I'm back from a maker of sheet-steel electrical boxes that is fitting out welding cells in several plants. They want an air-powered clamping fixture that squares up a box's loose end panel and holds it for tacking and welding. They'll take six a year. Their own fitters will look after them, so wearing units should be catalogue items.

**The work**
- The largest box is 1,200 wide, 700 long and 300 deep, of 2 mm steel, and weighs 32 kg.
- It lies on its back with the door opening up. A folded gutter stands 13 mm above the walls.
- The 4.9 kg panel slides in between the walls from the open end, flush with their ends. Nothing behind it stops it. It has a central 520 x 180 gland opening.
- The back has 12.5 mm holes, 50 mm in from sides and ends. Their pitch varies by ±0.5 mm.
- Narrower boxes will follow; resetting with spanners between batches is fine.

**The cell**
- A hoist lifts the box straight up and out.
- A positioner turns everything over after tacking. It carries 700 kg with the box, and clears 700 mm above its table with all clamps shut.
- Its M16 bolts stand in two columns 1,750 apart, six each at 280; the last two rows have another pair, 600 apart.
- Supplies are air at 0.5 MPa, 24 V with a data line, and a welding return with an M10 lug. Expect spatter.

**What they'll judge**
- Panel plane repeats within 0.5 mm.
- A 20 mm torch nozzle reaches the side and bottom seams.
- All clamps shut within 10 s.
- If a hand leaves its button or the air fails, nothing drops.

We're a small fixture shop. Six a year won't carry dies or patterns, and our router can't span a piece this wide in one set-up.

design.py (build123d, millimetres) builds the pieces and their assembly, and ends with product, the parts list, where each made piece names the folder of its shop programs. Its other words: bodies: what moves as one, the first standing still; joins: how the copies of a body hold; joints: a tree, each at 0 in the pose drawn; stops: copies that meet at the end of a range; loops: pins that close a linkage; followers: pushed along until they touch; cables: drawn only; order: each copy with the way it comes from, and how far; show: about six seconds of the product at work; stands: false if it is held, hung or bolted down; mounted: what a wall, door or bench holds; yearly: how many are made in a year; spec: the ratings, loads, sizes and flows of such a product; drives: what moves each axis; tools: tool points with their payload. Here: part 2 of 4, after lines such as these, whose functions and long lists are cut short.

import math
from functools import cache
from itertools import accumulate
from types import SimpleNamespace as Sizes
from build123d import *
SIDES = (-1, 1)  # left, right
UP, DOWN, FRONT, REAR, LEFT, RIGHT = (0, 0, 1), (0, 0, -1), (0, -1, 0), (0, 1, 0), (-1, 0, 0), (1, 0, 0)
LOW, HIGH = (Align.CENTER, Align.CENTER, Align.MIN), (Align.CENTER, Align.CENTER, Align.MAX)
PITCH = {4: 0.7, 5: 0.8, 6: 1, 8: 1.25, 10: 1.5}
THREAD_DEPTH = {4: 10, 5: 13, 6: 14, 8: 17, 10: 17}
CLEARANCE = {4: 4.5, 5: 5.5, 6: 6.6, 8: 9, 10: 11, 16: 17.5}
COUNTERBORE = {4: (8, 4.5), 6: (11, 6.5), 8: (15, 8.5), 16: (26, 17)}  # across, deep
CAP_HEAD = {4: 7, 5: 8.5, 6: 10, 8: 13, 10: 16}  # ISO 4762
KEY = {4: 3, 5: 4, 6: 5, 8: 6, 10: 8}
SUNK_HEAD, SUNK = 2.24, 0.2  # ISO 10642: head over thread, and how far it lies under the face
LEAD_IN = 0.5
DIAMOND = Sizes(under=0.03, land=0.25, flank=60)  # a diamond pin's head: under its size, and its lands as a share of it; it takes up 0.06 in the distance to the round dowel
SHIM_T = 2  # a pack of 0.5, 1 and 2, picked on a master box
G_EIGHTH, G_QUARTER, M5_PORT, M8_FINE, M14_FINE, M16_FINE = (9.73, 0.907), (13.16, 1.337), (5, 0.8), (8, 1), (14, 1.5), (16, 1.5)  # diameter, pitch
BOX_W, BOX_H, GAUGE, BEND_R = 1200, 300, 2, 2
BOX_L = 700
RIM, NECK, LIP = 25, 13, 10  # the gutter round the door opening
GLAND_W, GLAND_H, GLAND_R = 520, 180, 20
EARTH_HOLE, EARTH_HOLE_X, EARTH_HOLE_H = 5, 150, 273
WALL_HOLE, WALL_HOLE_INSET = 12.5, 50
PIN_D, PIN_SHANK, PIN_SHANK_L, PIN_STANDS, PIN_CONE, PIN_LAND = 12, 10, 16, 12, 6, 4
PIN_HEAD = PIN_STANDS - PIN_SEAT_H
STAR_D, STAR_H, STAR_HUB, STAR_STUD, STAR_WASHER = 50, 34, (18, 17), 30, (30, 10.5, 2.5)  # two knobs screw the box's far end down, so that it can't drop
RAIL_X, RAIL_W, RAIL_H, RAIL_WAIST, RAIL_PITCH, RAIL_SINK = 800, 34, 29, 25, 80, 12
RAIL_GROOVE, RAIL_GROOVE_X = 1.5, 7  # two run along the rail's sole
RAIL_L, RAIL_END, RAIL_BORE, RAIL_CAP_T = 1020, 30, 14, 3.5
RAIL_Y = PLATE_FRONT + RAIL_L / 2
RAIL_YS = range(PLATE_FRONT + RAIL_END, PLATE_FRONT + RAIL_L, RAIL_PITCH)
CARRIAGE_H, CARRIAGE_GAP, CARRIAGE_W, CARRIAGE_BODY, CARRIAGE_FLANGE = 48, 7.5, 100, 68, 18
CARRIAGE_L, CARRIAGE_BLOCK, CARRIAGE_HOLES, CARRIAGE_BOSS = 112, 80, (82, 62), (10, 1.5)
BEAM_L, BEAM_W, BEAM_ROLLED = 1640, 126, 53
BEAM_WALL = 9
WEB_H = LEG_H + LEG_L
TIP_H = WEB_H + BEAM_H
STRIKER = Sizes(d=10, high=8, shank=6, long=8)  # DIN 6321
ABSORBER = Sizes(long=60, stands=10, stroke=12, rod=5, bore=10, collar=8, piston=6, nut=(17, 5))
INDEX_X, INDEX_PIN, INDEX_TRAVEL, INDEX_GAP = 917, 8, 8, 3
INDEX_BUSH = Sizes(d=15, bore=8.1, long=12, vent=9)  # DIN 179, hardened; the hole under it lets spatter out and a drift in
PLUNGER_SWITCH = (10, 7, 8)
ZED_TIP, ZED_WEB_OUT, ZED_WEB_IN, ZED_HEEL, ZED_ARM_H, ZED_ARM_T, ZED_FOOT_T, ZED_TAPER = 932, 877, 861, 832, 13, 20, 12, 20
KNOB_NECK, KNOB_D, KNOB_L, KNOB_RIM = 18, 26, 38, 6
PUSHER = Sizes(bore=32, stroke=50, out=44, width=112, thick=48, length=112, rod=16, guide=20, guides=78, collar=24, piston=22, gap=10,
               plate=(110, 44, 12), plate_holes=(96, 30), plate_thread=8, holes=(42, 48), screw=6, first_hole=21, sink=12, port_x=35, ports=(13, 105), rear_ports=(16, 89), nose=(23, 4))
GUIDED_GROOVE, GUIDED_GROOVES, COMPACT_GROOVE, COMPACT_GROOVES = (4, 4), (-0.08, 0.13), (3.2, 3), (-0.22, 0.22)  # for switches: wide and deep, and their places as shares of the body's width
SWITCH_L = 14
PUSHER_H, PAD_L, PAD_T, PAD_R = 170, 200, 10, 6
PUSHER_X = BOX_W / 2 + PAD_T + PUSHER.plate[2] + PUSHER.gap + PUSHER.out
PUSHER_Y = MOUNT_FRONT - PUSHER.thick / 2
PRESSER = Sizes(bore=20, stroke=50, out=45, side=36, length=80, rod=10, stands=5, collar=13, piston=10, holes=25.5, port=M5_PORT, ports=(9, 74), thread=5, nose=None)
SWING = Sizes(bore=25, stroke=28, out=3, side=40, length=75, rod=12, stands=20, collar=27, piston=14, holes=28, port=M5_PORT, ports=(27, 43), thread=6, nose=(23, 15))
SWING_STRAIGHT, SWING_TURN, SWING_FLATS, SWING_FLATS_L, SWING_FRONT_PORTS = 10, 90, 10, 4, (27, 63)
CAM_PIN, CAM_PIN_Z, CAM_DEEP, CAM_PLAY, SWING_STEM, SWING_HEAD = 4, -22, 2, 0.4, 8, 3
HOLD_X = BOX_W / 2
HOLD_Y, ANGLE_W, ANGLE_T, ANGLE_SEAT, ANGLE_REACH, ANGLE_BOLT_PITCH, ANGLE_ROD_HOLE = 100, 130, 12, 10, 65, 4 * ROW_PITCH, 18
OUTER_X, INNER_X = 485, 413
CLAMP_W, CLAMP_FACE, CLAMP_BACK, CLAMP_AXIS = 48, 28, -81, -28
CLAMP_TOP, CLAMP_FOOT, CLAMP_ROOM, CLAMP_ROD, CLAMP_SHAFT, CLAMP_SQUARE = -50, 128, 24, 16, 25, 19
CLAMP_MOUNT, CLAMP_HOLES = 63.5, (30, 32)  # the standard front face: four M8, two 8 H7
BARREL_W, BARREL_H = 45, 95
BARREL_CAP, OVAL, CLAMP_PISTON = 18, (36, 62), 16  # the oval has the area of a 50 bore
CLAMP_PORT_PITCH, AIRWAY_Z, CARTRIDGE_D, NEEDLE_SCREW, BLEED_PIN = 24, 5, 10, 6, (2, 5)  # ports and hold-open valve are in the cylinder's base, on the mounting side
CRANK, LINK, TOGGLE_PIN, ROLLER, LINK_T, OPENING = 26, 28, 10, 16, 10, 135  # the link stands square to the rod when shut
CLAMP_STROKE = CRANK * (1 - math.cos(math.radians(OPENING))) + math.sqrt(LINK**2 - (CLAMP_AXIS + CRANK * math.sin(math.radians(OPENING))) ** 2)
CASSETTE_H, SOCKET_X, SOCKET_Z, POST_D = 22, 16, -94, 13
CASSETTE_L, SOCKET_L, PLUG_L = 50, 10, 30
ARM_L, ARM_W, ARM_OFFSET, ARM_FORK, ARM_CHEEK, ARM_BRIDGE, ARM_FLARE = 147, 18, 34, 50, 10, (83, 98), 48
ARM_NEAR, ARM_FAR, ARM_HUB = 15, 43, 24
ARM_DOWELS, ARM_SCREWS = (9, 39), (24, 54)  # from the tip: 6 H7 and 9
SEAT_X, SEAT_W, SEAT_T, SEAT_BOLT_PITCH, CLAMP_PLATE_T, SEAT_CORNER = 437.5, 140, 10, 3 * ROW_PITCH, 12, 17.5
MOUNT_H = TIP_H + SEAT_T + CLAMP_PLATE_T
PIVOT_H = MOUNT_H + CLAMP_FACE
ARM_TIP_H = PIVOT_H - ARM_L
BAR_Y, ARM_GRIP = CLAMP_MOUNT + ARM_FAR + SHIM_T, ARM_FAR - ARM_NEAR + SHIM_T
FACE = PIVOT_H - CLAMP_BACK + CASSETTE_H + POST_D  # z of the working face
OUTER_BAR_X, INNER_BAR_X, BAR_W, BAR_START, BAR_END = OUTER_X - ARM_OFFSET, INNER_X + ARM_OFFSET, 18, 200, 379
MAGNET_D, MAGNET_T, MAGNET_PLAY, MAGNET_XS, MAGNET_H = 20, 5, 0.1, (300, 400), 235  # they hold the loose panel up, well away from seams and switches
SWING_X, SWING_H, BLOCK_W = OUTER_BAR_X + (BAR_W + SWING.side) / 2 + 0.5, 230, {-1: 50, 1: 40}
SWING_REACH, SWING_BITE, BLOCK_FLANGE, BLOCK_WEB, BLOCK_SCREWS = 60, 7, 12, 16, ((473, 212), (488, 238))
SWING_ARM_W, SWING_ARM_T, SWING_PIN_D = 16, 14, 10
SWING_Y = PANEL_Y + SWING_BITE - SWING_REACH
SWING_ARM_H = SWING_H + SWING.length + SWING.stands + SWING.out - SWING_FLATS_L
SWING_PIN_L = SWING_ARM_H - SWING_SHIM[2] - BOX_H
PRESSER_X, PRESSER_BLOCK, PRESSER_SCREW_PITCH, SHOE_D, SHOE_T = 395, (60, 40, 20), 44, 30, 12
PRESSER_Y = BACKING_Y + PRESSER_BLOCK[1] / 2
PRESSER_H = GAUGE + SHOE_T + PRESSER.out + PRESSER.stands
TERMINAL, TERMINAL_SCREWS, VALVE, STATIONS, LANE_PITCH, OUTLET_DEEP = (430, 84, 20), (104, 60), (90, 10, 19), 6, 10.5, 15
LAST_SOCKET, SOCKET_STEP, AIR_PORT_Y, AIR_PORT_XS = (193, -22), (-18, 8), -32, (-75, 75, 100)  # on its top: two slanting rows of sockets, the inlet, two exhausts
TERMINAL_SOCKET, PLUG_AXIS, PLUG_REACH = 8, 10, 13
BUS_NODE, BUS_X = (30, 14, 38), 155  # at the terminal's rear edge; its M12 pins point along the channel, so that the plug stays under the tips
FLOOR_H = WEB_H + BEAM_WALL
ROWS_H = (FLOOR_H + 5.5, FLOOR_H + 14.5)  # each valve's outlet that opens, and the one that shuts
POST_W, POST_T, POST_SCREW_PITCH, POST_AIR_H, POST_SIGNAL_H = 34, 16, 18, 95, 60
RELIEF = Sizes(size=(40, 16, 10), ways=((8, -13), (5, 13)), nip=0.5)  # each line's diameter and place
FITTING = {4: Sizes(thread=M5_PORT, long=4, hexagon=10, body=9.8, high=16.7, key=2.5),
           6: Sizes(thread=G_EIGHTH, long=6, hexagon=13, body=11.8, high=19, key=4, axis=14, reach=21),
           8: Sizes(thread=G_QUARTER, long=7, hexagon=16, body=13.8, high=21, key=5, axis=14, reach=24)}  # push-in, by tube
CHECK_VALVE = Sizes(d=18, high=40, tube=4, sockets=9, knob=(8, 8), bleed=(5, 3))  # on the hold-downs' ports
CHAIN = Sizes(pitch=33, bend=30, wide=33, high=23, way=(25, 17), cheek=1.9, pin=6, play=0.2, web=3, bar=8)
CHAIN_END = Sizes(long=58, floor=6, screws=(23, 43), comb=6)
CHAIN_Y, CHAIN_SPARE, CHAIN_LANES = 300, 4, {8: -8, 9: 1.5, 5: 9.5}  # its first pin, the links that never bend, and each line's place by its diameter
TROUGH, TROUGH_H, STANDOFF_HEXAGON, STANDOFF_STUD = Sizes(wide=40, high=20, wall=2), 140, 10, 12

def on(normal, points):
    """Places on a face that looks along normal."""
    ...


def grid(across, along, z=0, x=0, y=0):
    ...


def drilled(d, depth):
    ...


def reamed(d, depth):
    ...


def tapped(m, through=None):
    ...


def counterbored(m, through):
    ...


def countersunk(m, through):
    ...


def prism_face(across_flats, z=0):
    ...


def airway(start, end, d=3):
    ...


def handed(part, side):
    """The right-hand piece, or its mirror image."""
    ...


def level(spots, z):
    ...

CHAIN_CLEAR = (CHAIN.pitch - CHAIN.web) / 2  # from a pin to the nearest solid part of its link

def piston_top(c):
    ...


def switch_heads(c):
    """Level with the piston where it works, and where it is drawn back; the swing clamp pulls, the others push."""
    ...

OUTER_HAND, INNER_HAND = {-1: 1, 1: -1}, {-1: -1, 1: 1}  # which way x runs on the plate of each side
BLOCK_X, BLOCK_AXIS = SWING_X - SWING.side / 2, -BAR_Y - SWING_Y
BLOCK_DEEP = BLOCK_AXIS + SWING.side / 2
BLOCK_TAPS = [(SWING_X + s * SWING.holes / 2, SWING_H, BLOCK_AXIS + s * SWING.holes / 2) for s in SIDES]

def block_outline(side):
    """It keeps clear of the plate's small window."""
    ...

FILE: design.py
def swing_block(side):
    """z = 0 lies on the outer plate; the swing clamp stands on the step."""
    with BuildPart() as block:
        extrude(block_outline(side), amount=BLOCK_DEEP)
        with Locations((BLOCK_X, SWING_H, BLOCK_FLANGE)):
            Box(BLOCK_W[side], BLOCK_DEEP, BLOCK_DEEP, align=Align.MIN, mode=Mode.SUBTRACT)
        with on(DOWN, level(BLOCK_SCREWS[:1], 0)):
            tapped(6)
        with on(DOWN, level(BLOCK_SCREWS[1:], 0)):
            tapped(6, BLOCK_FLANGE)
        with on(REAR, BLOCK_TAPS[:1]):
            tapped(5)
        with on(REAR, BLOCK_TAPS[1:]):
            tapped(5, BLOCK_WEB)
    return handed(block.part, OUTER_HAND[side])


def make_left_swing_block():
    return swing_block(-1)


def make_right_swing_block():
    return swing_block(1)


SWING_ARM_HOLES = [(0, y, SWING_ARM_T) for y in (0, SWING_REACH)]
SWING_GROOVE = SWING_FLATS + 0.1


def swing_groove():
    """It takes the flats of the rod."""
    with BuildSketch() as groove:
        SlotCenterToCenter(2 * SWING.rod, SWING_GROOVE, rotation=90)
    return groove.sketch


def make_swing_arm():
    with BuildPart() as arm:
        with Locations((0, SWING_REACH / 2)):
            Box(SWING_ARM_W, SWING_REACH + SWING_ARM_W, SWING_ARM_T, align=LOW)
        extrude(swing_groove(), amount=SWING_FLATS_L, mode=Mode.SUBTRACT)
        with on(UP, SWING_ARM_HOLES):
            countersunk(6, SWING_ARM_T)
    return arm.part


def make_swing_pin():
    with BuildPart() as pin:
        Cylinder(SWING_PIN_D / 2, SWING_PIN_L, align=HIGH)
        chamfer(pin.edges().sort_by(Axis.Z)[0], LEAD_IN)
        tapped(6)
    return pin.part


PRESSER_BLOCK_SCREWS = [(s * PRESSER.holes / 2, s * PRESSER.holes / 2, PRESSER_BLOCK[2]) for s in SIDES]
PRESSER_BLOCK_TAPS = [(s * PRESSER_SCREW_PITCH / 2, PRESSER_BLOCK[1] / 2, PRESSER_BLOCK[2] / 2) for s in SIDES]


def make_presser_block():
    with BuildPart() as block:
        Box(*PRESSER_BLOCK, align=LOW)
        with on(UP, PRESSER_BLOCK_SCREWS):
            counterbored(6, PRESSER_BLOCK[2])
        with on(REAR, PRESSER_BLOCK_TAPS):
            tapped(6)
    return block.part


SHOE_RECESS = (10, 6)


def make_presser_shoe():
    with BuildPart() as shoe:
        Cylinder(SHOE_D / 2, SHOE_T, align=LOW)
        chamfer(shoe.edges().filter_by(GeomType.CIRCLE), LEAD_IN)
        with on(UP, [(0, 0, SHOE_T)]):
            drilled(CLEARANCE[5], SHOE_T)
            drilled(*SHOE_RECESS)
    return shoe.part


# ---------------------------------------------------------------- workpiece

def gutter(wall):
    """The middle line of the rim, neck and lip that follow a wall at this distance from the box's middle."""
    half = GAUGE / 2
    return [(wall - half, BOX_H - half), (wall - RIM + half, BOX_H - half), (wall - RIM + half, BOX_H + NECK - half), (wall - RIM + LIP, BOX_H + NECK - half)]


def folded(points):
    with BuildLine() as middle:
        FilletPolyline(*points, radius=BEND_R + GAUGE / 2)
    path = middle.wire()
    edges = [path.offset_2d(GAUGE / 2, side=side, closed=False) for side in (Side.LEFT, Side.RIGHT)]
    ends = [edge @ k for edge in edges for k in (0, 1)]
    caps = [Edge.make_line(*sorted(ends, key=lambda p: (p - path @ k).length)[:2]) for k in (0, 1)]
    return Face(Wire([*edges[0].edges(), *edges[1].edges(), *caps]))


def make_box_shell():
    """z = 0 is the outside of its back; y runs from the near end."""
    half = [(BOX_W / 2 - GAUGE / 2, GAUGE / 2), *gutter(BOX_W / 2)]
    with BuildPart() as shell:
        with BuildSketch(Plane.XZ):
            add(folded([(-x, h) for x, h in half[::-1]] + half))
        extrude(amount=BOX_L, dir=REAR)
        with on(DOWN, grid(BOX_W - 2 * WALL_HOLE_INSET, BOX_L - 2 * WALL_HOLE_INSET, y=BOX_L / 2)):
            drilled(WALL_HOLE, GAUGE)
    return shell.part


def make_far_panel():
    """y = 0 is its outside; the gutter is folded towards -y."""
    with BuildPart() as panel:
        with BuildSketch(Plane.YZ):
            add(folded([(-GAUGE / 2, BOX_H - 2 * BEND_R - GAUGE), *gutter(0)]))
        extrude(amount=BOX_W / 2 - RIM - LEAD_IN, both=True)
        with BuildSketch(Plane.XZ) as face:
            with Locations((0, GAUGE)):
                Rectangle(BOX_W - 2 * GAUGE, BOX_H - 2 * GAUGE - BEND_R - GAUGE, align=(Align.CENTER, Align.MIN))
            chamfer(face.vertices().group_by(Axis.Y)[0], BEND_R)
        extrude(amount=GAUGE)
    return panel.part


def make_end_panel():
    with BuildPart() as panel:
        add(make_far_panel())
        with BuildSketch(Plane.XZ):
            with Locations((0, BOX_H / 2)):
                RectangleRounded(GLAND_W, GLAND_H, GLAND_R)
            with Locations(*[(s * EARTH_HOLE_X, EARTH_HOLE_H) for s in SIDES]):
                Circle(EARTH_HOLE / 2)
        extrude(amount=GAUGE, mode=Mode.SUBTRACT)
    return panel.part


# ---------------------------------------------------------------- bought: rails, stops, plungers and energy chain

def rail_section(play=0.0):
    w, n, h = RAIL_W / 2 + play, RAIL_WAIST / 2 + play, RAIL_H
    with BuildSketch() as section:
        with BuildLine():
            Polyline((0, -play), (w, -play), (w, 0.3 * h), (n, 0.45 * h), (n, 0.63 * h), (w, 0.8 * h), (w, 0.86 * h + play), (w - 4, h + play), (0, h + play), close=True)
        make_face()
        mirror(about=Plane.YZ)
    return section.sketch


def make_rail():
    with BuildPart() as rail:
        with BuildSketch(Plane.XZ):
            add(rail_section())
            with Locations(*[(s * RAIL_GROOVE_X, 0) for s in SIDES]):
                Circle(RAIL_GROOVE, mode=Mode.SUBTRACT)
        extrude(amount=RAIL_L / 2, both=True)
        with on(UP, [(0, y - RAIL_Y, RAIL_H) for y in RAIL_YS]):
            drilled(CLEARANCE[8], RAIL_H)
            drilled(RAIL_BORE, RAIL_SINK)
    return rail.part


def make_rail_cap():
    with BuildPart() as cap:
        Cylinder(RAIL_BORE / 2, RAIL_CAP_T, align=HIGH)
        chamfer(cap.edges().sort_by(Axis.Z)[0], LEAD_IN)
    return cap.part


def make_carriage():
    flange = CARRIAGE_H - CARRIAGE_FLANGE
    with BuildPart() as carriage:
        with BuildSketch(Plane.XZ):  # the steel block
            Polygon((0, CARRIAGE_GAP), (CARRIAGE_BODY / 2, CARRIAGE_GAP), (CARRIAGE_BODY / 2 + 6, flange), (CARRIAGE_W / 2, flange), (CARRIAGE_W / 2, CARRIAGE_H), (0, CARRIAGE_H), align=None)
            mirror(about=Plane.YZ)
        extrude(amount=CARRIAGE_BLOCK / 2, both=True)
        with BuildSketch(Plane.XZ):  # the end caps with their seals
            with Locations((0, CARRIAGE_GAP)):
                RectangleRounded(CARRIAGE_BODY - 1, CARRIAGE_H - CARRIAGE_GAP - 2, 2, align=(Align.CENTER, Align.MIN))
            with Locations((0, CARRIAGE_H - 2)):  # the boss of the top grease port
                Rectangle(*CARRIAGE_BOSS, align=(Align.CENTER, Align.MIN))
        extrude(amount=CARRIAGE_L / 2, both=True)
        for s in SIDES:  # the end caps' screws
            with on((0, s, 0), [(k * (CARRIAGE_BODY / 2 - 9), s * CARRIAGE_L / 2, CARRIAGE_H - 9) for k in SIDES]):
                drilled(7, 1)
                drilled(3, 3)
        nipple = Vector((1 - CARRIAGE_BODY) / 2, (CARRIAGE_L + CARRIAGE_BLOCK) / 4, CARRIAGE_H - 12)
        with on(LEFT, [nipple]):  # the grease nipple is in the side port, where a gun reaches it
            Cylinder(3.5, 5, align=LOW)
            Cylinder(2, 9, align=LOW)
        with Locations(nipple + Vector(LEFT) * 10):
            Sphere(3.25)
        with BuildSketch(Plane.XZ):
            add(rail_section(0.05))
        extrude(amount=CARRIAGE_L / 2, both=True, mode=Mode.SUBTRACT)
        with on(UP, grid(*CARRIAGE_HOLES, CARRIAGE_H)):
            tapped(10, CARRIAGE_FLANGE)
    return carriage.part


PLUNGER_THREAD, PLUNGER_COLLAR = ZED_ARM_H + ZED_ARM_T - INDEX_GAP, 8


def make_plunger_body():
    with BuildPart() as body:
        Cylinder(M16_FINE[0] / 2, PLUNGER_THREAD, align=HIGH)
        chamfer(body.edges().sort_by(Axis.Z)[0], 1)
        extrude(prism_face(KNOB_NECK - 1), amount=PLUNGER_COLLAR)
        Cylinder(INDEX_PIN / 2 + 0.03, 4 * PLUNGER_THREAD, mode=Mode.SUBTRACT)
    return body.part


def make_plunger_switch():
    """Clipped to the hexagon; it reports the pin right down in its bush."""
    with BuildPart() as switch:
        with Locations((0, (KNOB_NECK - 1) / 2)):
            Box(*PLUNGER_SWITCH, align=(Align.CENTER, Align.MIN, Align.MIN))
    return switch.part


def make_plunger_pin():
    with BuildPart() as pin:
        with Locations((0, 0, KNOB_L)):
            Cylinder(INDEX_PIN / 2 - 0.02, KNOB_L + PLUNGER_THREAD + INDEX_TRAVEL, align=HIGH)
            chamfer(pin.edges().sort_by(Axis.Z)[0], LEAD_IN)
            Cylinder(KNOB_NECK / 2, KNOB_L - PLUNGER_COLLAR, align=HIGH)
            Cylinder(KNOB_D / 2, KNOB_RIM, align=HIGH)
        fillet(pin.edges().filter_by(GeomType.CIRCLE).sort_by(SortBy.RADIUS)[-2:], 1.5)
    return pin.part


def make_index_bush():
    with BuildPart() as bush:
        Cylinder(INDEX_BUSH.d / 2, INDEX_BUSH.long, align=HIGH)
        chamfer(bush.edges().sort_by(Axis.Z)[0], LEAD_IN)
        reamed(INDEX_BUSH.bore, INDEX_BUSH.long)
    return bush.part


def make_striker():
    with BuildPart() as striker:
        Cylinder(STRIKER.d / 2, STRIKER.high, align=LOW)
        Cylinder(STRIKER.shank / 2, STRIKER.long, align=HIGH)
        ends = striker.edges().filter_by(GeomType.CIRCLE).group_by(Axis.Z)
        chamfer(ends[0] + ends[-1], LEAD_IN)
    return striker.part


def make_absorber_body():
    """z = 0 is its nose, which is the dead stop; its oil ways and return spring aren't drawn"""
    c = ABSORBER
    with BuildPart() as body:
        Cylinder(M14_FINE[0] / 2, c.long, align=HIGH)
        chamfer(body.edges().filter_by(GeomType.CIRCLE), 1)
        drilled(c.rod + RUNNING, c.collar)
        with Locations((0, 0, -c.collar)):
            drilled(c.bore, c.stroke + c.piston)
        extrude(prism_face(KEY[6], -c.long), amount=4, mode=Mode.SUBTRACT)
    return body.part


def make_absorber_rod():
    c = ABSORBER
    with BuildPart() as rod:
        with Locations((0, 0, -c.collar)):
            Cylinder(c.rod / 2, c.collar + c.stroke, align=LOW)
            Cylinder((c.bore - RUNNING) / 2, c.piston, align=HIGH)
        chamfer(rod.edges().sort_by(Axis.Z)[-1], LEAD_IN)
    return rod.part


def make_absorber_nut():
    with BuildPart() as nut:
        extrude(prism_face(ABSORBER.nut[0]), amount=ABSORBER.nut[1])
        with on(DOWN, [(0, 0, 0)]):
            drilled(M14_FINE[0], ABSORBER.nut[1])
    return nut.part


def add_cheeks(way, y, long):
    """One end of a link, about its pin at y: the outer cheeks run on from their holes (way 1), the inner ones back from their pins (way -1)."""
    c = CHAIN
    x = (c.wide - c.cheek if way > 0 else c.way[0] + c.cheek) / 2
    with Locations(*[(s * x, y + way * long / 2) for s in SIDES]):
        Box(c.cheek, long, c.high)
    for s in SIDES:
        with on((s, 0, 0), [(s * (x - c.cheek / 2), y, 0)]):
            Cylinder(c.high / 2, c.cheek, align=LOW)
            if way > 0:
                Cylinder((c.pin + c.play) / 2, c.cheek, align=LOW, mode=Mode.SUBTRACT)
            else:
                Cylinder(c.pin / 2, (c.wide - c.way[0]) / 2, align=LOW)


def make_chain_link():
    """y runs from pin to pin, z into the loop; the stops that let it bend one way only, and the hinge of its opening bar, aren't drawn"""
    c = CHAIN
    with BuildPart() as link:
        with Locations((0, c.pitch / 2)):
            Box(c.wide, c.web, c.high)
            Box(c.way[0], c.bar, c.high)
            Box(c.way[0], c.bar, c.way[1], mode=Mode.SUBTRACT)
        add_cheeks(1, 0, c.pitch / 2)
        add_cheeks(-1, c.pitch, c.pitch / 2)
    return link.part


def chain_end_screws(way):
    return [(0, way * y, way * (CHAIN.high / 2 - CHAIN_END.floor)) for y in CHAIN_END.screws]


def chain_end(way):
    """The bracket after the last link (way 1) or before the first (way -1); its comb grips each line."""
    c, floor = CHAIN_END, (0, 0, -way)
    with BuildPart() as end:
        with Locations((0, way * (c.long + CHAIN_CLEAR) / 2, way * (CHAIN.high - c.floor) / 2)):
            Box(CHAIN.wide, c.long - CHAIN_CLEAR, c.floor)
        with Locations((0, way * (c.long - c.comb / 2))):
            Box(CHAIN.wide, c.comb, CHAIN.high)
        for d, x in CHAIN_LANES.items():
            with Locations((-x, way * (c.long - c.comb / 2), -way * c.floor)):
                Box(d - RELIEF.nip, c.comb, CHAIN.high, mode=Mode.SUBTRACT)
        add_cheeks(way, 0, c.long)
        with on(floor, chain_end_screws(way)):
            countersunk(6, c.floor)
    return end.part


def make_standoff():
    with BuildPart() as standoff:
        extrude(prism_face(STANDOFF_HEXAGON), amount=TROUGH_H)
        add_shank(6, STANDOFF_STUD)
        with on(UP, [(0, 0, TROUGH_H)]):
            drilled(6, THREAD_DEPTH[6])
    return standoff.part


# ---------------------------------------------------------------- bought: cylinders; z = 0 is the body's front, the rod leaves along +z

def ring(outside, inside, length):
    with BuildPart() as piece:
        Cylinder(outside / 2, length, align=HIGH)
        drilled(inside, length)
    return piece.part


SEAL_W, SEAL_ROOM, SEAL_DEEP, SQUEEZE, RUNNING = 4, 6, 2.5, 0.4, 0.1  # the seals are drawn free


def add_piston(c, rod_end):
    with Locations((0, 0, piston_top(c))):
        Cylinder(c.rod / 2, rod_end - piston_top(c), align=LOW)
        Cylinder((c.bore - RUNNING) / 2, c.piston, align=HIGH)
    with Locations((0, 0, piston_top(c) - (c.piston - SEAL_ROOM) / 2)):
        add(ring(c.bore, c.bore - 2 * SEAL_DEEP, SEAL_ROOM), mode=Mode.SUBTRACT)


def make_piston_seal(c):
    return ring(c.bore + 2 * SQUEEZE, c.bore - 2 * SEAL_DEEP, SEAL_W)


def make_rod_seal(rod):
    return ring(rod + 2 * SEAL_DEEP, rod - 2 * SQUEEZE, SEAL_W)


def rod_seal_at(c):
    return Pos(0, 0, (c.nose[1] if c.nose else 0) - SEAL_DEEP)


def make_collar(c):
    """Closes the bore and guides the rod; the rod's seal lies in its mouth."""
    with BuildPart() as collar:
        Cylinder(c.bore / 2, c.collar, align=HIGH)
        if c.nose:
            Cylinder(c.nose[0] / 2, c.nose[1], align=LOW)
            chamfer(collar.edges().sort_by(Axis.Z)[-1], 1)
        Cylinder((c.rod + RUNNING) / 2, 4 * c.collar, mode=Mode.SUBTRACT)
        with Locations(rod_seal_at(c) * Pos(0, 0, (SEAL_ROOM - SEAL_W) / 2)):
            drilled(c.rod + 2 * SEAL_DEEP, SEAL_ROOM)
        if c is SWING:
            add(make_cam_pin(), mode=Mode.SUBTRACT)
    return collar.part


def bore_end(c):
    return c.collar + c.stroke + c.piston


WALL_DRILLING, CROSS_DRILLING = 3, 2.5
ENTRY, PUSHER_ENTRY = 1, 3.5  # air enters so far from the bore's ends, outside the seal's travel; the pusher's front drilling passes behind a screw hole


def add_port(c, mouth, normal, thread, front):
    """A tapped port, a drilling along the wall, and one across to that end of the bore; their plugged outer ends aren't drawn"""
    deep = 7 if thread[0] > 5 else 4.5
    with on(normal, [mouth]):
        drilled(thread[0], deep)
    x, y, z = Vector(mouth) - Vector(normal) * deep
    level = -c.collar - (PUSHER_ENTRY if c is PUSHER else ENTRY) if front else ENTRY - bore_end(c)
    airway((x, y, max(z, level) + WALL_DRILLING / 2), (x, y, min(z, level) - WALL_DRILLING / 2), WALL_DRILLING)
    airway((x, y, level), (0, math.copysign(c.bore / 2 - 3, y), level), CROSS_DRILLING)


def guided_holes(c, y):
    return [(x, y, z) for x, z, _ in grid(*c.holes, y=-c.first_hole - c.holes[1] / 2)]


BUSH_WALL, BUSH_L, PORT_PLUG_L, SMALL_PLUG = 1.5, 38, 5, 6
PUSHER_PLUGS = [(PUSHER.port_x, PUSHER.thick / 2, -z) for z in PUSHER.ports]  # the spare ports
PUSHER_NEEDLES = [(-0.22 * PUSHER.width, PUSHER.thick / 2, -z) for z in PUSHER.ports]  # they set the cushions
SWING_PLUGS = [(0, -SWING.side / 2, -z) for z in SWING_FRONT_PORTS]


def make_port_plug(d):
    with BuildPart() as plug:
        Cylinder(d / 2, PORT_PLUG_L, align=HIGH)
        chamfer(plug.edges().filter_by(GeomType.CIRCLE), d / 15)
        extrude(prism_face(round(d / 2)), amount=-3, mode=Mode.SUBTRACT)
    return plug.part


def make_guided_body(c):
    top = c.thick / 2
    with BuildPart() as body:
        with BuildSketch() as section:
            Rectangle(c.width, c.thick)
            chamfer(section.vertices(), 1)
            with Locations(*[(share * c.width, y) for share in GUIDED_GROOVES for y in (-top, top)]):  # switch grooves
                Rectangle(GUIDED_GROOVE[0], 2 * GUIDED_GROOVE[1], mode=Mode.SUBTRACT)
            with Locations((0.07 * c.width, top), (-0.15 * c.width, top), (-0.27 * c.width, top), (-0.39 * c.width, top)):
                Rectangle(2.5, 3, mode=Mode.SUBTRACT)
            with Locations((-c.guides / 2, 0), (c.guides / 2, 0)):
                Circle(c.guide / 2 + BUSH_WALL, mode=Mode.SUBTRACT)
        extrude(amount=-c.length)
        drilled(c.bore, bore_end(c))
        with on(DOWN, [(0, 0, -c.length)]):  # the end cap lies sunk behind its circlip
            drilled(c.bore, 2)
        with on(REAR, guided_holes(c, top)):
            drilled(CLEARANCE[c.screw], c.thick)
            drilled(COUNTERBORE[c.screw][0], c.sink)
        with on(REAR, PUSHER_PLUGS):
            drilled(G_EIGHTH[0], PORT_PLUG_L)
        with on(REAR, PUSHER_NEEDLES):
            drilled(SMALL_PLUG, PORT_PLUG_L)
        for k, z in enumerate(c.rear_ports):
            add_port(c, (c.port_x, -top, -z), FRONT, G_EIGHTH, k == 0)
    return body.part


def make_guide_bush(c):
    return ring(c.guide + 2 * BUSH_WALL, c.guide + RUNNING, BUSH_L)


def plate_face(c):
    return c.gap + c.out + c.plate[2]


def make_guided_slide(c):
    with BuildPart() as slide:
        with Locations((0, 0, plate_face(c))):
            Box(*c.plate, align=HIGH)
        chamfer(slide.edges().filter_by(Axis.Z), 1)
        with Locations(*[(s * c.guides / 2, 0, c.gap + c.out) for s in SIDES]):
            Cylinder(c.guide / 2, c.gap + c.length, align=HIGH)
        add_piston(c, c.gap + c.out)
        with on(UP, grid(*c.plate_holes, plate_face(c))):
            tapped(c.plate_thread, c.plate[2])
    return slide.part

def make_compact_body(c):
    """Its ports face +y."""
    half = c.side / 2
    with BuildPart() as body:
        with BuildSketch() as section:
            Rectangle(c.side, c.side)
            chamfer(section.vertices(), 2.5)
            for turn in (0, 90, 180, 270):  # switch grooves
                with Locations(Rotation(0, 0, turn)):
                    with Locations(*[(share * c.side, half) for share in COMPACT_GROOVES]):
                        Rectangle(COMPACT_GROOVE[0], 2 * COMPACT_GROOVE[1], mode=Mode.SUBTRACT)
        extrude(amount=-c.length)
        drilled(c.bore, bore_end(c))
        with on(UP, grid(c.holes, c.holes)):
            drilled(5.2, c.length)
        for normal, z in ((UP, 0), (DOWN, -c.length)):
            with on(normal, grid(c.holes, c.holes, z)):
                drilled(6, 12)
        for k, z in enumerate(c.ports):
            add_port(c, (0, half, -z), REAR, c.port, k == 0)
        if c is SWING:
            with on(FRONT, SWING_PLUGS):
                drilled(SMALL_PLUG, PORT_PLUG_L)
    return body.part


def rod_end(c):
    return c.stands + c.out


def add_rod_end(c, flats, long):
    with Locations(*[(s * (flats + c.rod) / 2, 0, rod_end(c)) for s in SIDES]):
        Box(c.rod, c.rod, long, align=HIGH, mode=Mode.SUBTRACT)
    with on(UP, [(0, 0, rod_end(c))]):
        drilled(c.thread, 13)


def make_compact_rod(c):
    with BuildPart() as rod:
        add_piston(c, rod_end(c))
        add_rod_end(c, c.rod - 2, c.stands - 1)
    return rod.part


def make_cam_pin():
    with BuildPart() as pin:
        with on(FRONT, [(0, CAM_DEEP - SWING.rod / 2 - CAM_PLAY, CAM_PIN_Z)]):
            Cylinder(CAM_PIN / 2, (SWING.bore - SWING.rod) / 2 + CAM_DEEP - 1, align=LOW)
    return pin.part


def swing_rod(side):
    """Its groove runs straight for the clamping stroke, and then winds a quarter turn."""
    c, wind = SWING, SWING.stroke - SWING_STRAIGHT
    bend, floor, foot = CAM_PIN_Z + c.out - SWING_STRAIGHT, CAM_DEEP - c.rod / 2, piston_top(c) - c.piston
    slope = math.atan(math.radians(SWING_TURN) * c.rod / 2 / wind)
    with BuildPart() as rod:
        with Locations((0, 0, piston_top(c))):
            Cylinder(c.rod / 2, rod_end(c) - piston_top(c), align=LOW)
            Cylinder(SWING_STEM / 2, c.piston, align=HIGH)
        with Locations((0, 0, foot)):
            Cylinder(c.rod / 2, SWING_HEAD, align=LOW)
        add_rod_end(c, SWING_FLATS, SWING_FLATS_L + 0.5)
        with Locations((0, floor, bend - CAM_PIN / 4)):
            Box(CAM_PIN + CAM_PLAY, c.rod, SWING_STRAIGHT + CAM_PIN, align=(Align.CENTER, Align.MAX, Align.MIN), mode=Mode.SUBTRACT)
        lead = CAM_PIN / 4
        with BuildSketch(Plane.XY.offset(bend + lead)) as section:
            Rectangle((CAM_PIN + CAM_PLAY) / math.cos(slope), 0.6 * c.rod, rotation=lead * SWING_TURN / wind, align=(Align.CENTER, Align.MAX))
            Circle(-floor - RUNNING, mode=Mode.SUBTRACT)
        run = lead + wind + CAM_PIN / 2 + 0.5
        add(Solid.extrude_linear_with_rotation(section.sketch.face(), (0, 0, bend + lead), (0, 0, -run), run * SWING_TURN / wind), mode=Mode.SUBTRACT)
    return handed(rod.part, side)


def make_swing_piston():
    with BuildPart() as piston:
        add_piston(SWING, piston_top(SWING) + 1)
        with on(UP, [(0, 0, piston_top(SWING) + 1)]):
            drilled(SWING.rod + RUNNING, 1 + RUNNING / 2)
            drilled(SWING_STEM + RUNNING / 2, SWING.piston + 1)
        with on(DOWN, [(0, 0, piston_top(SWING) - SWING.piston)]):
            drilled(SWING.rod + 1, SWING_HEAD + RUNNING / 2)
    return piston.part


def make_switch(c):
    """Two heads on one lead, which lies between them in the groove; y = 0 is flush with the body."""
    (wide, deep), (first, last) = GUIDED_GROOVE if c is PUSHER else COMPACT_GROOVE, switch_heads(c)
    with BuildPart() as switch:
        with Locations((0, -deep / 2, first), (0, -deep / 2, last)):
            Box(wide, deep, SWITCH_L)
        with Locations((0, -deep / 2, first)):
            Cylinder(1.25, last - first, align=LOW)
    return switch.part


# ---------------------------------------------------------------- bought: power clamp

BARREL_L = 2 * BARREL_CAP + CLAMP_PISTON + CLAMP_STROKE
PISTON_Y = CLAMP_FOOT + BARREL_CAP
CLAMP_TAPS = grid(*CLAMP_HOLES, CLAMP_FACE, y=CLAMP_MOUNT)
CLAMP_DOWELS = [(s * CLAMP_HOLES[0] / 2, CLAMP_MOUNT, CLAMP_FACE) for s in SIDES]
BASE_Y, BARREL_FACE = CLAMP_FOOT + BARREL_L - BARREL_CAP / 2, CLAMP_AXIS + BARREL_H / 2
CLAMP_PORTS = [(s * CLAMP_PORT_PITCH / 2, BASE_Y, BARREL_FACE) for s in SIDES]  # the first opens, the second shuts
CARTRIDGE_MOUTHS = {s: (s * BARREL_W / 2, BASE_Y, AIRWAY_Z) for s in SIDES}
SHELL_SCREWS = [(-40, 19), (30, -64), (116, -2), (116, -70)]
NEEDLE_D, NEEDLE_W, BUTTON_STEM = 32, 12, 8


def clamp_shell(side):
    """One of the head's two halves."""
    with BuildPart() as shell:
        with BuildSketch(Plane.YZ) as outline:
            Polygon((CLAMP_TOP, CLAMP_FACE), (CLAMP_TOP, -52), (15, -72), (27, -72), (36, CLAMP_BACK), (CLAMP_FOOT, CLAMP_BACK),
                    (CLAMP_FOOT, CLAMP_FACE - 6), (CLAMP_FOOT - 10, CLAMP_FACE - 6), (CLAMP_FOOT - 10, CLAMP_FACE), align=None)
            nose = outline.vertices().group_by(Axis.X)[0].sort_by(Axis.Y)
            fillet(nose[0], 18)
            fillet(nose[1], 10)
        extrude(amount=CLAMP_W / 2)
        chamfer(shell.faces().sort_by(Axis.X)[-1].edges(), 1.5)
        with BuildSketch(Plane.YZ) as room:
            Polygon((-40, 12), (-40, -42), (22, -56), (CLAMP_FOOT - 10, -56), (CLAMP_FOOT - 10, -12), (20, -12), (20, 16), (-25, 16), align=None)
            fillet(room.vertices(), 4)
        extrude(amount=CLAMP_ROOM / 2, mode=Mode.SUBTRACT)
        with BuildSketch(Plane.YZ):  # the roller's groove
            with Locations((CLAMP_STROKE / 2 - CRANK, CLAMP_AXIS)):
                SlotCenterToCenter(CLAMP_STROKE + 2, ROLLER + RUNNING)
        extrude(amount=CLAMP_ROOM / 2 + 6.5, mode=Mode.SUBTRACT)
        with on(RIGHT, [(CLAMP_W / 2, 0, 0)]):
            drilled(NEEDLE_D, NEEDLE_W)
        with on(RIGHT, [(CLAMP_W / 2, y, z) for y, z in SHELL_SCREWS]):  # the heads of the screws that join the halves
            drilled(10, 1)
            drilled(5, 4)
        with on(REAR, [(0, CLAMP_FOOT, CLAMP_AXIS)]):
            drilled(CLAMP_ROD + 1, 10)
        with on(FRONT, [(0, CLAMP_TOP, CLAMP_AXIS)]):
            drilled(BUTTON_STEM, 10)
        with on(UP, CLAMP_TAPS):
            drilled(8, 14)
        with on(UP, CLAMP_DOWELS):
            drilled(8, 12)
    return handed(shell.part, side)


def oval(y, play=0.0):
    with BuildSketch(Plane.XZ.offset(-y)) as section:
        with Locations((0, CLAMP_AXIS)):
            SlotOverall(OVAL[1] - play, OVAL[0] - play, rotation=90)
    return section.sketch


def make_clamp_cylinder():
    with BuildPart() as cylinder:
        with Locations(*[(0, CLAMP_FOOT + y, CLAMP_AXIS) for y in (BARREL_CAP / 2, BARREL_L - BARREL_CAP / 2)]):
            Box(BARREL_W, BARREL_CAP, BARREL_H)
        chamfer(cylinder.edges().filter_by(Axis.Y), 1.5)
        with BuildSketch(Plane.XZ.offset(-CLAMP_FOOT)):
            with Locations((0, CLAMP_AXIS)):
                RectangleRounded(BARREL_W - 1, BARREL_H - 2, 10)
        extrude(amount=BARREL_L, dir=REAR)
        extrude(oval(PISTON_Y), amount=CLAMP_PISTON + CLAMP_STROKE, dir=REAR, mode=Mode.SUBTRACT)
        with on(FRONT, [(0, CLAMP_FOOT, CLAMP_AXIS)]):
            drilled(CLAMP_ROD + RUNNING, BARREL_CAP)
            drilled(CLAMP_ROD + 2 * SEAL_DEEP, SEAL_ROOM)
        with on(UP, CLAMP_PORTS):
            drilled(G_EIGHTH[0], 7)
            drilled(4, BARREL_FACE - AIRWAY_Z)
        with on(LEFT, [CARTRIDGE_MOUTHS[-1]]):  # the hold-open valve's bore crosses both ports
            drilled(CARTRIDGE_D, BARREL_W)
        (opens, shuts), inside = (x for x, _, _ in CLAMP_PORTS), CLAMP_AXIS + OVAL[0] / 2
        airway((opens, BASE_Y, AIRWAY_Z), (opens, PISTON_Y - 3, AIRWAY_Z), 4)  # along the barrel, to the rod's side
        airway((opens, PISTON_Y - 1, AIRWAY_Z), (opens, PISTON_Y - 1, inside), 4)
        airway((shuts, BASE_Y, AIRWAY_Z), (shuts, BASE_Y - BARREL_CAP / 2 - 3, AIRWAY_Z), 4)  # and to the base's side
        airway((shuts, BASE_Y - BARREL_CAP / 2 - 1, AIRWAY_Z), (shuts, BASE_Y - BARREL_CAP / 2 - 1, inside), 4)
    return cylinder.part


def make_hold_open_valve():
    """A check valve and an exhaust needle for each side of the piston. Air leaves one side only while the other port has pressure,
    or while its bleed pin is pressed, so the arm stays where it is, open or part way; the poppets and their pilot piston aren't drawn"""
    with BuildPart() as valve:
        with on(LEFT, [CARTRIDGE_MOUTHS[-1]]):
            Cylinder(CARTRIDGE_D / 2, BARREL_W, align=HIGH)
        for (s, end), (x, _, _) in zip(CARTRIDGE_MOUTHS.items(), CLAMP_PORTS):
            with on((s, 0, 0), [end]):  # the needle's screw
                drilled(NEEDLE_SCREW, 1)
                drilled(KEY[4], 3)
                drilled(*BLEED_PIN)  # the pin lies sunk in the screw, so that only a tool presses it
            airway((x, BASE_Y, AIRWAY_Z + CARTRIDGE_D), (x, BASE_Y, AIRWAY_Z - 2), 4)
            airway((x, BASE_Y - CARTRIDGE_D, AIRWAY_Z), (x, BASE_Y, AIRWAY_Z), 4)
    return valve.part


def make_clamp_seal(wide=SEAL_W):
    with BuildPart() as seal:
        extrude(oval(PISTON_Y + (CLAMP_PISTON - wide) / 2, -2 * SQUEEZE), amount=wide, dir=REAR)
        extrude(oval(PISTON_Y, 2 * SEAL_DEEP), amount=CLAMP_PISTON, dir=REAR, mode=Mode.SUBTRACT)
    return seal.part


def make_clamp_rod():
    """Piston, rod, fork and fork pin."""
    with BuildPart() as rod:
        with BuildSketch(Plane.YZ):
            with Locations((LINK / 2 - CRANK, CLAMP_AXIS)):
                SlotCenterToCenter(LINK, 18)
        extrude(amount=CLAMP_ROOM / 2 - 0.5, both=True)
        with Locations((0, -CRANK, CLAMP_AXIS)):
            Box(LINK_T + 4 * RUNNING, 30, 30, mode=Mode.SUBTRACT)
            Cylinder(TOGGLE_PIN / 2, CLAMP_ROOM + 12, rotation=(0, 90, 0))
        with on(REAR, [(0, LINK - CRANK, CLAMP_AXIS)]):
            Cylinder(CLAMP_ROD / 2, PISTON_Y + CRANK - LINK, align=LOW)
        with Locations((0, LINK - CRANK, CLAMP_AXIS - 9)):  # the lug that trips the switches
            Box(6, 8, 10)
        extrude(oval(PISTON_Y, RUNNING), amount=CLAMP_PISTON, dir=REAR)
        add(make_clamp_seal(SEAL_ROOM), mode=Mode.SUBTRACT)
    return rod.part


def make_clamp_link():
    with BuildPart() as link:
        with BuildSketch(Plane.YZ):
            with Locations((-CRANK, CLAMP_AXIS / 2)):
                SlotCenterToCenter(LINK, 17, rotation=90)
            with Locations((-CRANK, 0), (-CRANK, CLAMP_AXIS)):
                Circle((TOGGLE_PIN + RUNNING) / 2, mode=Mode.SUBTRACT)
        extrude(amount=LINK_T / 2, both=True)
    return link.part


def make_clamp_shaft():
    """Shaft, crank and crank pin."""
    reach = ARM_FORK / 2 + ARM_CHEEK + 1
    with BuildPart() as shaft:
        Box(2 * reach, CLAMP_SQUARE, CLAMP_SQUARE)
        Cylinder(CLAMP_SHAFT / 2, 2 * reach, rotation=(0, 90, 0), mode=Mode.INTERSECT)
        with BuildSketch(Plane.YZ):
            with Locations((-CRANK / 2, 0)):
                SlotCenterToCenter(CRANK, 18)
        extrude(amount=CLAMP_ROOM / 2 - RUNNING, both=True)
        with Locations((0, -CRANK, 0)):
            Box(LINK_T + 4 * RUNNING, 30, 30, mode=Mode.SUBTRACT)
            Cylinder(TOGGLE_PIN / 2, CLAMP_ROOM - 1, rotation=(0, 90, 0))
        Cylinder(CLAMP_SHAFT / 2, ARM_FORK - 1, rotation=(0, 90, 0))
    return shaft.part


def make_release_button():
    with BuildPart() as button:
        with on(FRONT, [(0, CLAMP_TOP - 6, CLAMP_AXIS)]):
            Cylinder(POST_D / 2, 4, align=LOW)
            Cylinder(BUTTON_STEM / 2, 20, align=HIGH)
        chamfer(button.edges().sort_by(Axis.Y)[0], 1)
    return button.part


def make_sensor_cassette():
    middle, back = CLAMP_FOOT - CASSETTE_L / 2, CLAMP_BACK - CASSETTE_H
    with BuildPart() as cassette:
        with BuildSketch(Plane.YZ):
            Polygon((CLAMP_FOOT - CASSETTE_L - 8, CLAMP_BACK), (CLAMP_FOOT - CASSETTE_L - 8, CLAMP_BACK - 4), (CLAMP_FOOT - CASSETTE_L, CLAMP_BACK - 13),
                    (CLAMP_FOOT - CASSETTE_L, back), (CLAMP_FOOT, back), (CLAMP_FOOT, CLAMP_BACK), align=None)
        extrude(amount=CLAMP_W / 2 - 0.5, both=True)
        with on(DOWN, [(s * SOCKET_X, middle, back) for s in SIDES]):
            Cylinder(POST_D / 2, POST_D, align=LOW)
        with on(DOWN, [(0, middle, back)]):
            Cylinder(5, 6, align=LOW)
        chamfer(cassette.edges().filter_by(GeomType.CIRCLE).filter_by(lambda e: e.center().Z < back - 1), 1)
        with Locations((-4, CLAMP_FOOT, CLAMP_BACK - 8.5)):  # the lamps' window
            Box(18, 4, 9)
        with on(REAR, [(SOCKET_X, CLAMP_FOOT, SOCKET_Z)]):
            Cylinder(6, SOCKET_L, align=LOW)  # M12 x 1
    return cassette.part


def hub(along, across):
    """A point of the arm's hub, which is split along the diagonal of the shaft's square."""
    return ((along - across) / math.sqrt(2), (along + across) / math.sqrt(2))


def clamp_arm(side):
    outside, bar_out = ARM_FORK / 2 + ARM_CHEEK, ARM_OFFSET + ARM_W / 2
    with BuildPart() as arm:
        with BuildSketch(Plane.XZ) as fork:
            Polygon((-outside, -ARM_HUB), (outside, -ARM_HUB), (outside, ARM_FLARE), (bar_out, ARM_BRIDGE[0]), (bar_out, ARM_L),
                    (bar_out - ARM_W, ARM_L), (bar_out - ARM_W, ARM_BRIDGE[1]), (-outside, ARM_BRIDGE[1]), align=None)
            shoulder = fork.vertices().filter_by_position(Axis.Y, ARM_BRIDGE[1], ARM_BRIDGE[1]).sort_by(Axis.X)
            fillet(shoulder[0], 12)
            fillet(shoulder[1], 6)
            RectangleRounded(ARM_FORK, 2 * ARM_BRIDGE[0], 3, mode=Mode.SUBTRACT)
        extrude(amount=ARM_FAR, both=True)
        with BuildSketch(Plane.YZ):
            Polygon(hub(-ARM_HUB, 0), hub(ARM_HUB, 0), hub(ARM_HUB, 10), (-9, ARM_HUB), (-ARM_NEAR, ARM_HUB + 10), (-ARM_NEAR, ARM_L), (-ARM_FAR, ARM_L), (-ARM_FAR, 9), align=None)
            Rectangle(CLAMP_SQUARE, CLAMP_SQUARE, mode=Mode.SUBTRACT)
        extrude(amount=bar_out, both=True, mode=Mode.INTERSECT)
        with on(REAR, [(ARM_OFFSET, -ARM_NEAR, ARM_L - k) for k in ARM_DOWELS]):
            drilled(6, ARM_FAR - ARM_NEAR)
        with on(REAR, [(ARM_OFFSET, -ARM_NEAR, ARM_L - k) for k in ARM_SCREWS]):
            drilled(CLEARANCE[8], ARM_FAR - ARM_NEAR)
    return handed(arm.part, side)


def make_arm_cap():
    """With the heads of its two screws."""
    with BuildPart() as cap:
        with BuildSketch(Plane.YZ):
            Polygon(*[hub(*p) for p in ((-ARM_HUB, 0), (-ARM_HUB, -8), (-13, -8), (-7, -21), (7, -21), (13, -8), (ARM_HUB, -8), (ARM_HUB, 0))], align=None)
            Rectangle(CLAMP_SQUARE, CLAMP_SQUARE, mode=Mode.SUBTRACT)
        extrude(amount=ARM_CHEEK / 2, both=True)
        with on((0, *hub(0, -1)), [(0, *hub(s * 18, -8)) for s in SIDES]):
            Cylinder(CAP_HEAD[5] / 2, 5, align=LOW)
        with on((0, *hub(0, -1)), [(0, *hub(s * 18, -13)) for s in SIDES]):
            drilled(KEY[5], 3)
    return cap.part


# ---------------------------------------------------------------- bought: air and signal

LANES = {name: (k - (STATIONS - 1) / 2) * LANE_PITCH for k, name in enumerate(("side pushers", "inner clamps", "swing clamps", "floor pressers", "outer clamps", "hold-downs"))}
TUBES = {name: 4 if name in ("swing clamps", "floor pressers") else 6 for name in LANES}
SOCKETS = {name: tuple(last + k * step for last, step in zip(LAST_SOCKET, SOCKET_STEP)) for k, name in enumerate((*LANES, "plunger"))}
PLUGGED = [(s, x, y) for s in SIDES for x, y in SOCKETS.values()]
BUS_PORT = (-BUS_X, (TERMINAL[1] - BUS_NODE[1]) / 2, TERMINAL[2] + PLUG_AXIS)
INPUTS = [(-s * x, y, TERMINAL[2]) for s, x, y in PLUGGED]
INLET, *EXHAUSTS = [(x, AIR_PORT_Y, TERMINAL[2]) for x in AIR_PORT_XS]
TERMINAL_PORTS = ((INPUTS, M8_FINE), ([INLET], G_QUARTER), (EXHAUSTS, G_EIGHTH))


def make_valve_base():
    """z = 0 lies in the channel."""
    with BuildPart() as base:
        Box(*TERMINAL, align=LOW)
        chamfer(base.edges().filter_by(Axis.X), 1)
        with Locations(BUS_PORT[:2]):
            Box(*BUS_NODE, align=(Align.MIN, Align.CENTER, Align.MIN))
        with on(LEFT, [BUS_PORT]):
            Cylinder(6, SOCKET_L, align=LOW)  # M12 x 1, A-coded, five pins
        for s in SIDES:
            for name, y in LANES.items():
                with on((s, 0, 0), [(s * TERMINAL[0] / 2, y, h - FLOOR_H) for h in ROWS_H]):
                    drilled(TUBES[name], OUTLET_DEEP)
        for ports, size in TERMINAL_PORTS:
            with on(UP, ports):
                drilled(size[0], TERMINAL_SOCKET)
        with on(UP, grid(*TERMINAL_SCREWS, TERMINAL[2])):
            drilled(CLEARANCE[5], TERMINAL[2])
    return base.part


def make_valve():
    with BuildPart() as valve:
        Box(*VALVE, align=LOW)
        chamfer(valve.faces().sort_by(Axis.Z)[-1].edges(), 1)
        with on(UP, [(s * 0.38 * VALVE[0], 0, VALVE[2]) for s in SIDES]):  # hand overrides
            drilled(5, 2)
    return valve.part


def add_stud(f):
    Cylinder(f.thread[0] / 2, f.long, align=HIGH)
    extrude(prism_face(f.hexagon), amount=4)


def make_fitting(tube):
    f = FITTING[tube]
    with BuildPart() as fitting:
        add_stud(f)
        Cylinder(f.body / 2, f.high - 2.5, align=LOW)
        Cylinder(tube / 2 + 2, f.high, align=LOW)
        with on(UP, [(0, 0, f.high)]):
            drilled(tube, f.high - 4)
        extrude(prism_face(f.key, -f.long), amount=f.high, mode=Mode.SUBTRACT)  # a key through the tube's bore tightens it
    return fitting.part


def make_elbow(tube):
    """The tube goes in from +x."""
    f = FITTING[tube]
    with BuildPart() as elbow:
        add_stud(f)
        Cylinder(f.body / 2, f.axis + f.body / 2 + 0.5, align=LOW)
        chamfer(elbow.edges().sort_by(Axis.Z)[-1], 1)
        with on(RIGHT, [(0, 0, f.axis)]):
            Cylinder(f.body / 2 - 0.5, f.reach - 2, align=LOW)
            Cylinder(tube / 2 + 1.5, f.reach, align=LOW)
        with on(RIGHT, [(f.reach, 0, f.axis)]):
            drilled(tube, f.reach + 1)
        with on(UP, [(0, 0, f.axis)]):
            drilled(0.6 * tube, f.axis + f.long)
    return elbow.part


def make_check_valve():
    """An elbow with a check valve and, on the cylinder's side of it, an exhaust needle and a bleed button. On top are a branch of its own tube (+x),
    which opens the valve on the other port, and the socket by which that one opens it (-x); poppet and needle aren't drawn"""
    c, f = CHECK_VALVE, FITTING[6]
    sockets = [(s * c.sockets / 2, 0, c.high) for s in SIDES]
    with BuildPart() as valve:
        add(make_elbow(6))
        with Locations((0, 0, c.high - 2)):
            Cylinder(c.d / 2, c.high - 2 - f.axis - f.body / 2, align=HIGH)
        with on(RIGHT, [(c.d / 2 - 1, 0, c.high - 2 - c.knob[0])]):
            Cylinder(c.knob[0] / 2, c.knob[1], align=LOW)
        with on(REAR, [(0, c.d / 2 - 1, c.high - 2 - c.knob[0])]):
            Cylinder(c.bleed[0] / 2, c.bleed[1], align=LOW)
        with on(UP, sockets):
            Cylinder(c.tube / 2 + 2, 2, align=HIGH)
            drilled(c.tube, 12)
        with on(UP, sockets[1:]):
            drilled(2, c.high - f.axis)
    return valve.part


def make_sensor_plug():
    with BuildPart() as plug:
        Cylinder(7, PLUG_L - 10, align=LOW)
        Cylinder(4.5, PLUG_L, align=LOW)
        with on(DOWN, [(0, 0, 0)]):
            drilled(12, SOCKET_L - 2)
    return plug.part


def make_post_plug():
    """The bus lead's end with the pins; z = 0 is the mouth of its socket."""
    with BuildPart() as plug:
        Cylinder(6, SOCKET_L - 2, align=HIGH)  # M12 x 1
        Cylinder(7, PLUG_L - 10, align=LOW)
        Cylinder(4.5, PLUG_L, align=LOW)
    return plug.part


def make_terminal_plug():
    """Angled; its lead leaves along +x."""
    with BuildPart() as plug:
        Cylinder(4, TERMINAL_SOCKET - 1, align=HIGH)  # M8 x 1
        Cylinder(4.6, PLUG_AXIS + 4, align=LOW)
        with on(RIGHT, [(0, 0, PLUG_AXIS)]):
            Cylinder(3.2, PLUG_REACH, align=LOW)
    return plug.part


def make_silencer():
    f = FITTING[6]
    with BuildPart() as silencer:
        add_stud(f)
        Cone(f.body / 2, 4, f.high, align=LOW)
        with on(DOWN, [(0, 0, -f.long)]):
            drilled(5, f.high)
    return silencer.part


FEED_THROUGH_L, FEED_MOUTH, FEED_DEEP = POST_T + 4, 14, 9


def make_feed_through():
    """Its socket looks to the chain, and its pins to the cabinet."""
    with BuildPart() as feed:
        Cylinder(M16_FINE[0] / 2, FEED_THROUGH_L, align=HIGH)
        Cylinder(6, FEED_THROUGH_L + SOCKET_L, align=HIGH)  # M12 x 1, A-coded, for the cabinet's lead
        extrude(prism_face(19), amount=4)
        Cylinder(7.5, FEED_MOUTH, align=LOW)
        with on(UP, [(0, 0, FEED_MOUTH)]):
            drilled(12, FEED_DEEP)  # M12 x 1, A-coded
    return feed.part


def make_grommet(hole, bore):
    """Its tapered lip goes in first."""
    with BuildPart() as grommet:
        Cone(hole / 2 - LEAD_IN, hole / 2 + 0.9, 2, align=HIGH)
        Cylinder(hole / 2, BEAM_WALL, align=LOW)
        with Locations((0, 0, BEAM_WALL)):
            Cylinder(0.6 * hole, 2, align=LOW)
        Cylinder(bore / 2, 4 * BEAM_WALL, mode=Mode.SUBTRACT)
    return grommet.part


LUG = Sizes(thick=4, palm=24, neck=20, reach=48, barrel=16, axis=8.5, bore=11.5, washer=(20, 10.5, 2))  # 70 mm2, M10
EARTH_LUG = Sizes(thick=3, palm=16, neck=14, reach=34, barrel=10, axis=5.5, bore=7, washer=(16, 8.4, 1.6))  # 25 mm2, M8


def make_lug(c):
    """Its cable leaves along +y."""
    with BuildPart() as lug:
        with BuildSketch():
            with Locations((0, 0.4 * c.neck)):
                SlotCenterToCenter(0.8 * c.neck, c.palm, rotation=90)
        extrude(amount=c.thick)
        with on(REAR, [(0, c.neck, c.axis)]):
            Cylinder(c.barrel / 2, c.reach - c.neck, align=LOW)
        with on(REAR, [(0, c.reach, c.axis)]):
            drilled(c.bore, c.reach - c.neck - 6)
        with on(DOWN, [(0, 0, 0)]):
            drilled(c.washer[1], c.thick)
    return lug.part


# ---------------------------------------------------------------- bought: fasteners

def add_shank(m, length):
    with BuildSketch(Plane.XZ) as section:
        Polygon((0, -length), (m / 2 - PITCH[m] / 2, -length), (m / 2, PITCH[m] / 2 - length), (m / 2, 0), (0, 0), align=None)
    revolve(section.sketch, Axis.Z)


@cache
def make_cap_screw(m, length, head=None):
    head = head or m
    with BuildPart() as screw:
        Cylinder(CAP_HEAD[m] / 2, head, align=LOW)
        chamfer(screw.edges().sort_by(Axis.Z)[-1], m / 10)
        add_shank(m, length)
        extrude(prism_face(KEY[m], head), amount=-0.55 * head, mode=Mode.SUBTRACT)
    return screw.part


@cache
def make_sunk_screw(m, length):
    with BuildPart() as screw:
        Cone(m / 2, SUNK_HEAD * m / 2, (SUNK_HEAD - 1) * m / 2, align=HIGH)
        add_shank(m, length)
        extrude(prism_face(KEY[m - 1 if m < 8 else m - 2]), amount=-0.44 * m, mode=Mode.SUBTRACT)
    return screw.part


@cache
def make_button_screw(m, length):
    r, high = {4: 3.8, 5: 4.75, 8: 7}[m], 0.55 * m
    with BuildPart() as screw:
        with BuildSketch(Plane.XZ):
            with BuildLine():
                Polyline((0.4 * r, high), (0, high), (0, 0), (r, 0), (r, 0.15 * high))
                RadiusArc((0.4 * r, high), (r, 0.15 * high), 1.2 * r)
            make_face()
        revolve(axis=Axis.Z)
        add_shank(m, length)
        extrude(prism_face(0.625 * m, high), amount=-0.6 * high, mode=Mode.SUBTRACT)
    return screw.part


def make_hexagon_bolt(length):
    """ISO 4017, M8"""
    with BuildPart() as bolt:
        extrude(prism_face(13), amount=5.3)
        add_shank(8, length)
    return bolt.part


def make_star_knob():
    """DIN 6336, with an M10 stud"""
    with BuildPart() as knob:
        with BuildSketch(Plane.XY.offset(STAR_HUB[1])) as star:
            Circle(STAR_D / 2)
            with PolarLocations(0.56 * STAR_D, 7):
                Circle(0.15 * STAR_D, mode=Mode.SUBTRACT)
            fillet(star.vertices(), 3)
        extrude(amount=STAR_H - STAR_HUB[1])
        fillet(knob.faces().sort_by(Axis.Z)[-1].edges(), 1.5)
        Cylinder(STAR_HUB[0] / 2, STAR_HUB[1], align=LOW)
        add_shank(10, STAR_STUD)
    return knob.part


def make_magnet():
    with BuildPart() as magnet:
        Cylinder(MAGNET_D / 2, MAGNET_T, align=LOW)
        chamfer(magnet.edges().filter_by(GeomType.CIRCLE), 0.2)
    return magnet.part


def make_lock_nut():
    """ISO 7040, M8"""
    with BuildPart() as nut:
        extrude(prism_face(13), amount=6.8)
        with Locations((0, 0, 6.8)):
            Cone(6.1, 5.2, 2.4, align=LOW)
        with on(DOWN, [(0, 0, 0)]):
            drilled(8, 9.2)
    return nut.part


def make_washer(outside, bore, thick):
    with BuildPart() as washer:
        Cylinder(outside / 2, thick, align=LOW)
        with on(DOWN, [(0, 0, 0)]):
            drilled(bore, thick)
    return washer.part


@cache
def make_dowel(d, length):
    with BuildPart() as pin:
        Cylinder(d / 2, length, align=LOW)
        chamfer(pin.edges().filter_by(GeomType.CIRCLE), d / 10)
    return pin.part


def make_diamond_dowel(d, shank, stands):
    """z = 0 is where it leaves its tight hole; the head is relieved along x, which points at the round dowel."""
    head, land, slope = d - DIAMOND.under, DIAMOND.land * d, math.tan(math.radians(DIAMOND.flank))
    apex = (math.sqrt(head**2 - land**2) + land * slope) / 2
    with BuildPart() as pin:
        Cylinder(d / 2, shank, align=HIGH)
        Cylinder(head / 2, stands, align=LOW)
        ends = pin.edges().filter_by(GeomType.CIRCLE).group_by(Axis.Z)
        chamfer(ends[0] + ends[-1], LEAD_IN)
        with BuildSketch():
            Circle(d)
            Polygon((apex / slope, 0), (0, apex), (-apex / slope, 0), (0, -apex), align=None, mode=Mode.SUBTRACT)
        extrude(amount=stands, mode=Mode.SUBTRACT)
    return pin.part


PIN_PROFILE = [(PIN_SHANK / 2 - LEAD_IN, -PIN_SHANK_L), (PIN_SHANK / 2, 3 * LEAD_IN - PIN_SHANK_L), (PIN_SHANK / 2, 0),
               (PIN_D / 2, 0), (PIN_D / 2, PIN_HEAD - PIN_CONE), (PIN_D / 4, PIN_HEAD)]


def make_round_pin():
    """z = 0 is its shoulder, which lies on the strap."""
    with BuildPart() as pin:
        with BuildSketch(Plane.XZ):
            Polygon((0, PIN_PROFILE[0][1]), *PIN_PROFILE, (0, PIN_PROFILE[-1][1]), align=None)
        revolve(axis=Axis.Z)
    return pin.part


def diamond_outline():
    """Two lands of the full diameter are left, across the line between the pins."""
    reach = PIN_D / 2 + 1
    with BuildSketch() as outline:
        Polygon((PIN_D * 0.4, 0), (PIN_LAND * 0.4, reach), (-PIN_LAND * 0.4, reach), (-PIN_D * 0.4, 0), (-PIN_LAND * 0.4, -reach), (PIN_LAND * 0.4, -reach), align=None)
    return outline.sketch


def make_diamond_pin():
    with BuildPart() as pin:
        add(make_round_pin())
        with BuildSketch(Plane.XY.offset(LEAD_IN)):
            Circle(PIN_D)
            add(diamond_outline(), mode=Mode.SUBTRACT)
        extrude(amount=PIN_HEAD, mode=Mode.SUBTRACT)
    return pin.part


# ---------------------------------------------------------------- where things stand

def at(x, y, h):
    return (x, y, FACE - h)


def place(x, y, h, z=DOWN, along=None):
    """A piece whose z points along z; by default it stands on the working face, with its y along the rails."""
    return Plane(at(x, y, h), x_dir=along or (LEFT if z == DOWN else None), z_dir=z).location


def spots(home, normal, points, sunk=0.0):
    """Screws in the holes of a placed piece."""
    return [home * Plane(tuple(p), z_dir=normal).location * Pos(0, 0, -sunk) for p in points]


def both(function):
    return [p for s in SIDES for p in function(s)]


def foot_at(s):
    return place(s * RAIL_X, 0, CARRIAGE_H, along=(s, 0, 0))


def pusher_at(s):
    return place(s * PUSHER_X, PUSHER_Y, PUSHER_H, (-s, 0, 0), (0, 0, -s))


def hold_at(s):
    return place(s * HOLD_X, HOLD_Y, WEB_H + ANGLE_SEAT, UP, RIGHT)


def angle_at(s):
    return place(s * HOLD_X, BEAM_W / 2, WEB_H)


def seat_at(s):
    return place(s * SEAT_X, 0, TIP_H, along=(s, 0, 0))


def clamp_plate_at(s):
    return place(s * SEAT_X, 0, MOUNT_H, UP, RIGHT) if s > 0 else seat_at(s) * Pos(0, 0, SEAT_T)


def outer_clamp_at(s):
    return place(s * OUTER_X, -CLAMP_MOUNT, PIVOT_H, UP, RIGHT)


def inner_clamp_at(s):
    return place(s * INNER_X, CLAMP_MOUNT, PIVOT_H, UP, LEFT)


def outer_bar_at(s):
    return place(s * OUTER_BAR_X, -BAR_Y, 0, along=RIGHT)


def inner_bar_at(s):
    return place(s * INNER_BAR_X, BAR_Y, 0)


def shims_at(s):
    middle = BAR_Y - SHIM_T / 2
    return [place(s * x, y - s * SHIM_T / 2, ARM_TIP_H, (0, s, 0), (s, 0, 0)) for x, y in ((OUTER_BAR_X, -middle), (INNER_BAR_X, middle))]


def swing_at(s):
    return place(s * SWING_X, SWING_Y, SWING_H + SWING.length)


def swing_arm_at(s):
    return place(s * SWING_X, SWING_Y, SWING_ARM_H)


def presser_at(s):
    return place(s * PRESSER_X, PRESSER_Y, PRESSER_H, UP, RIGHT)
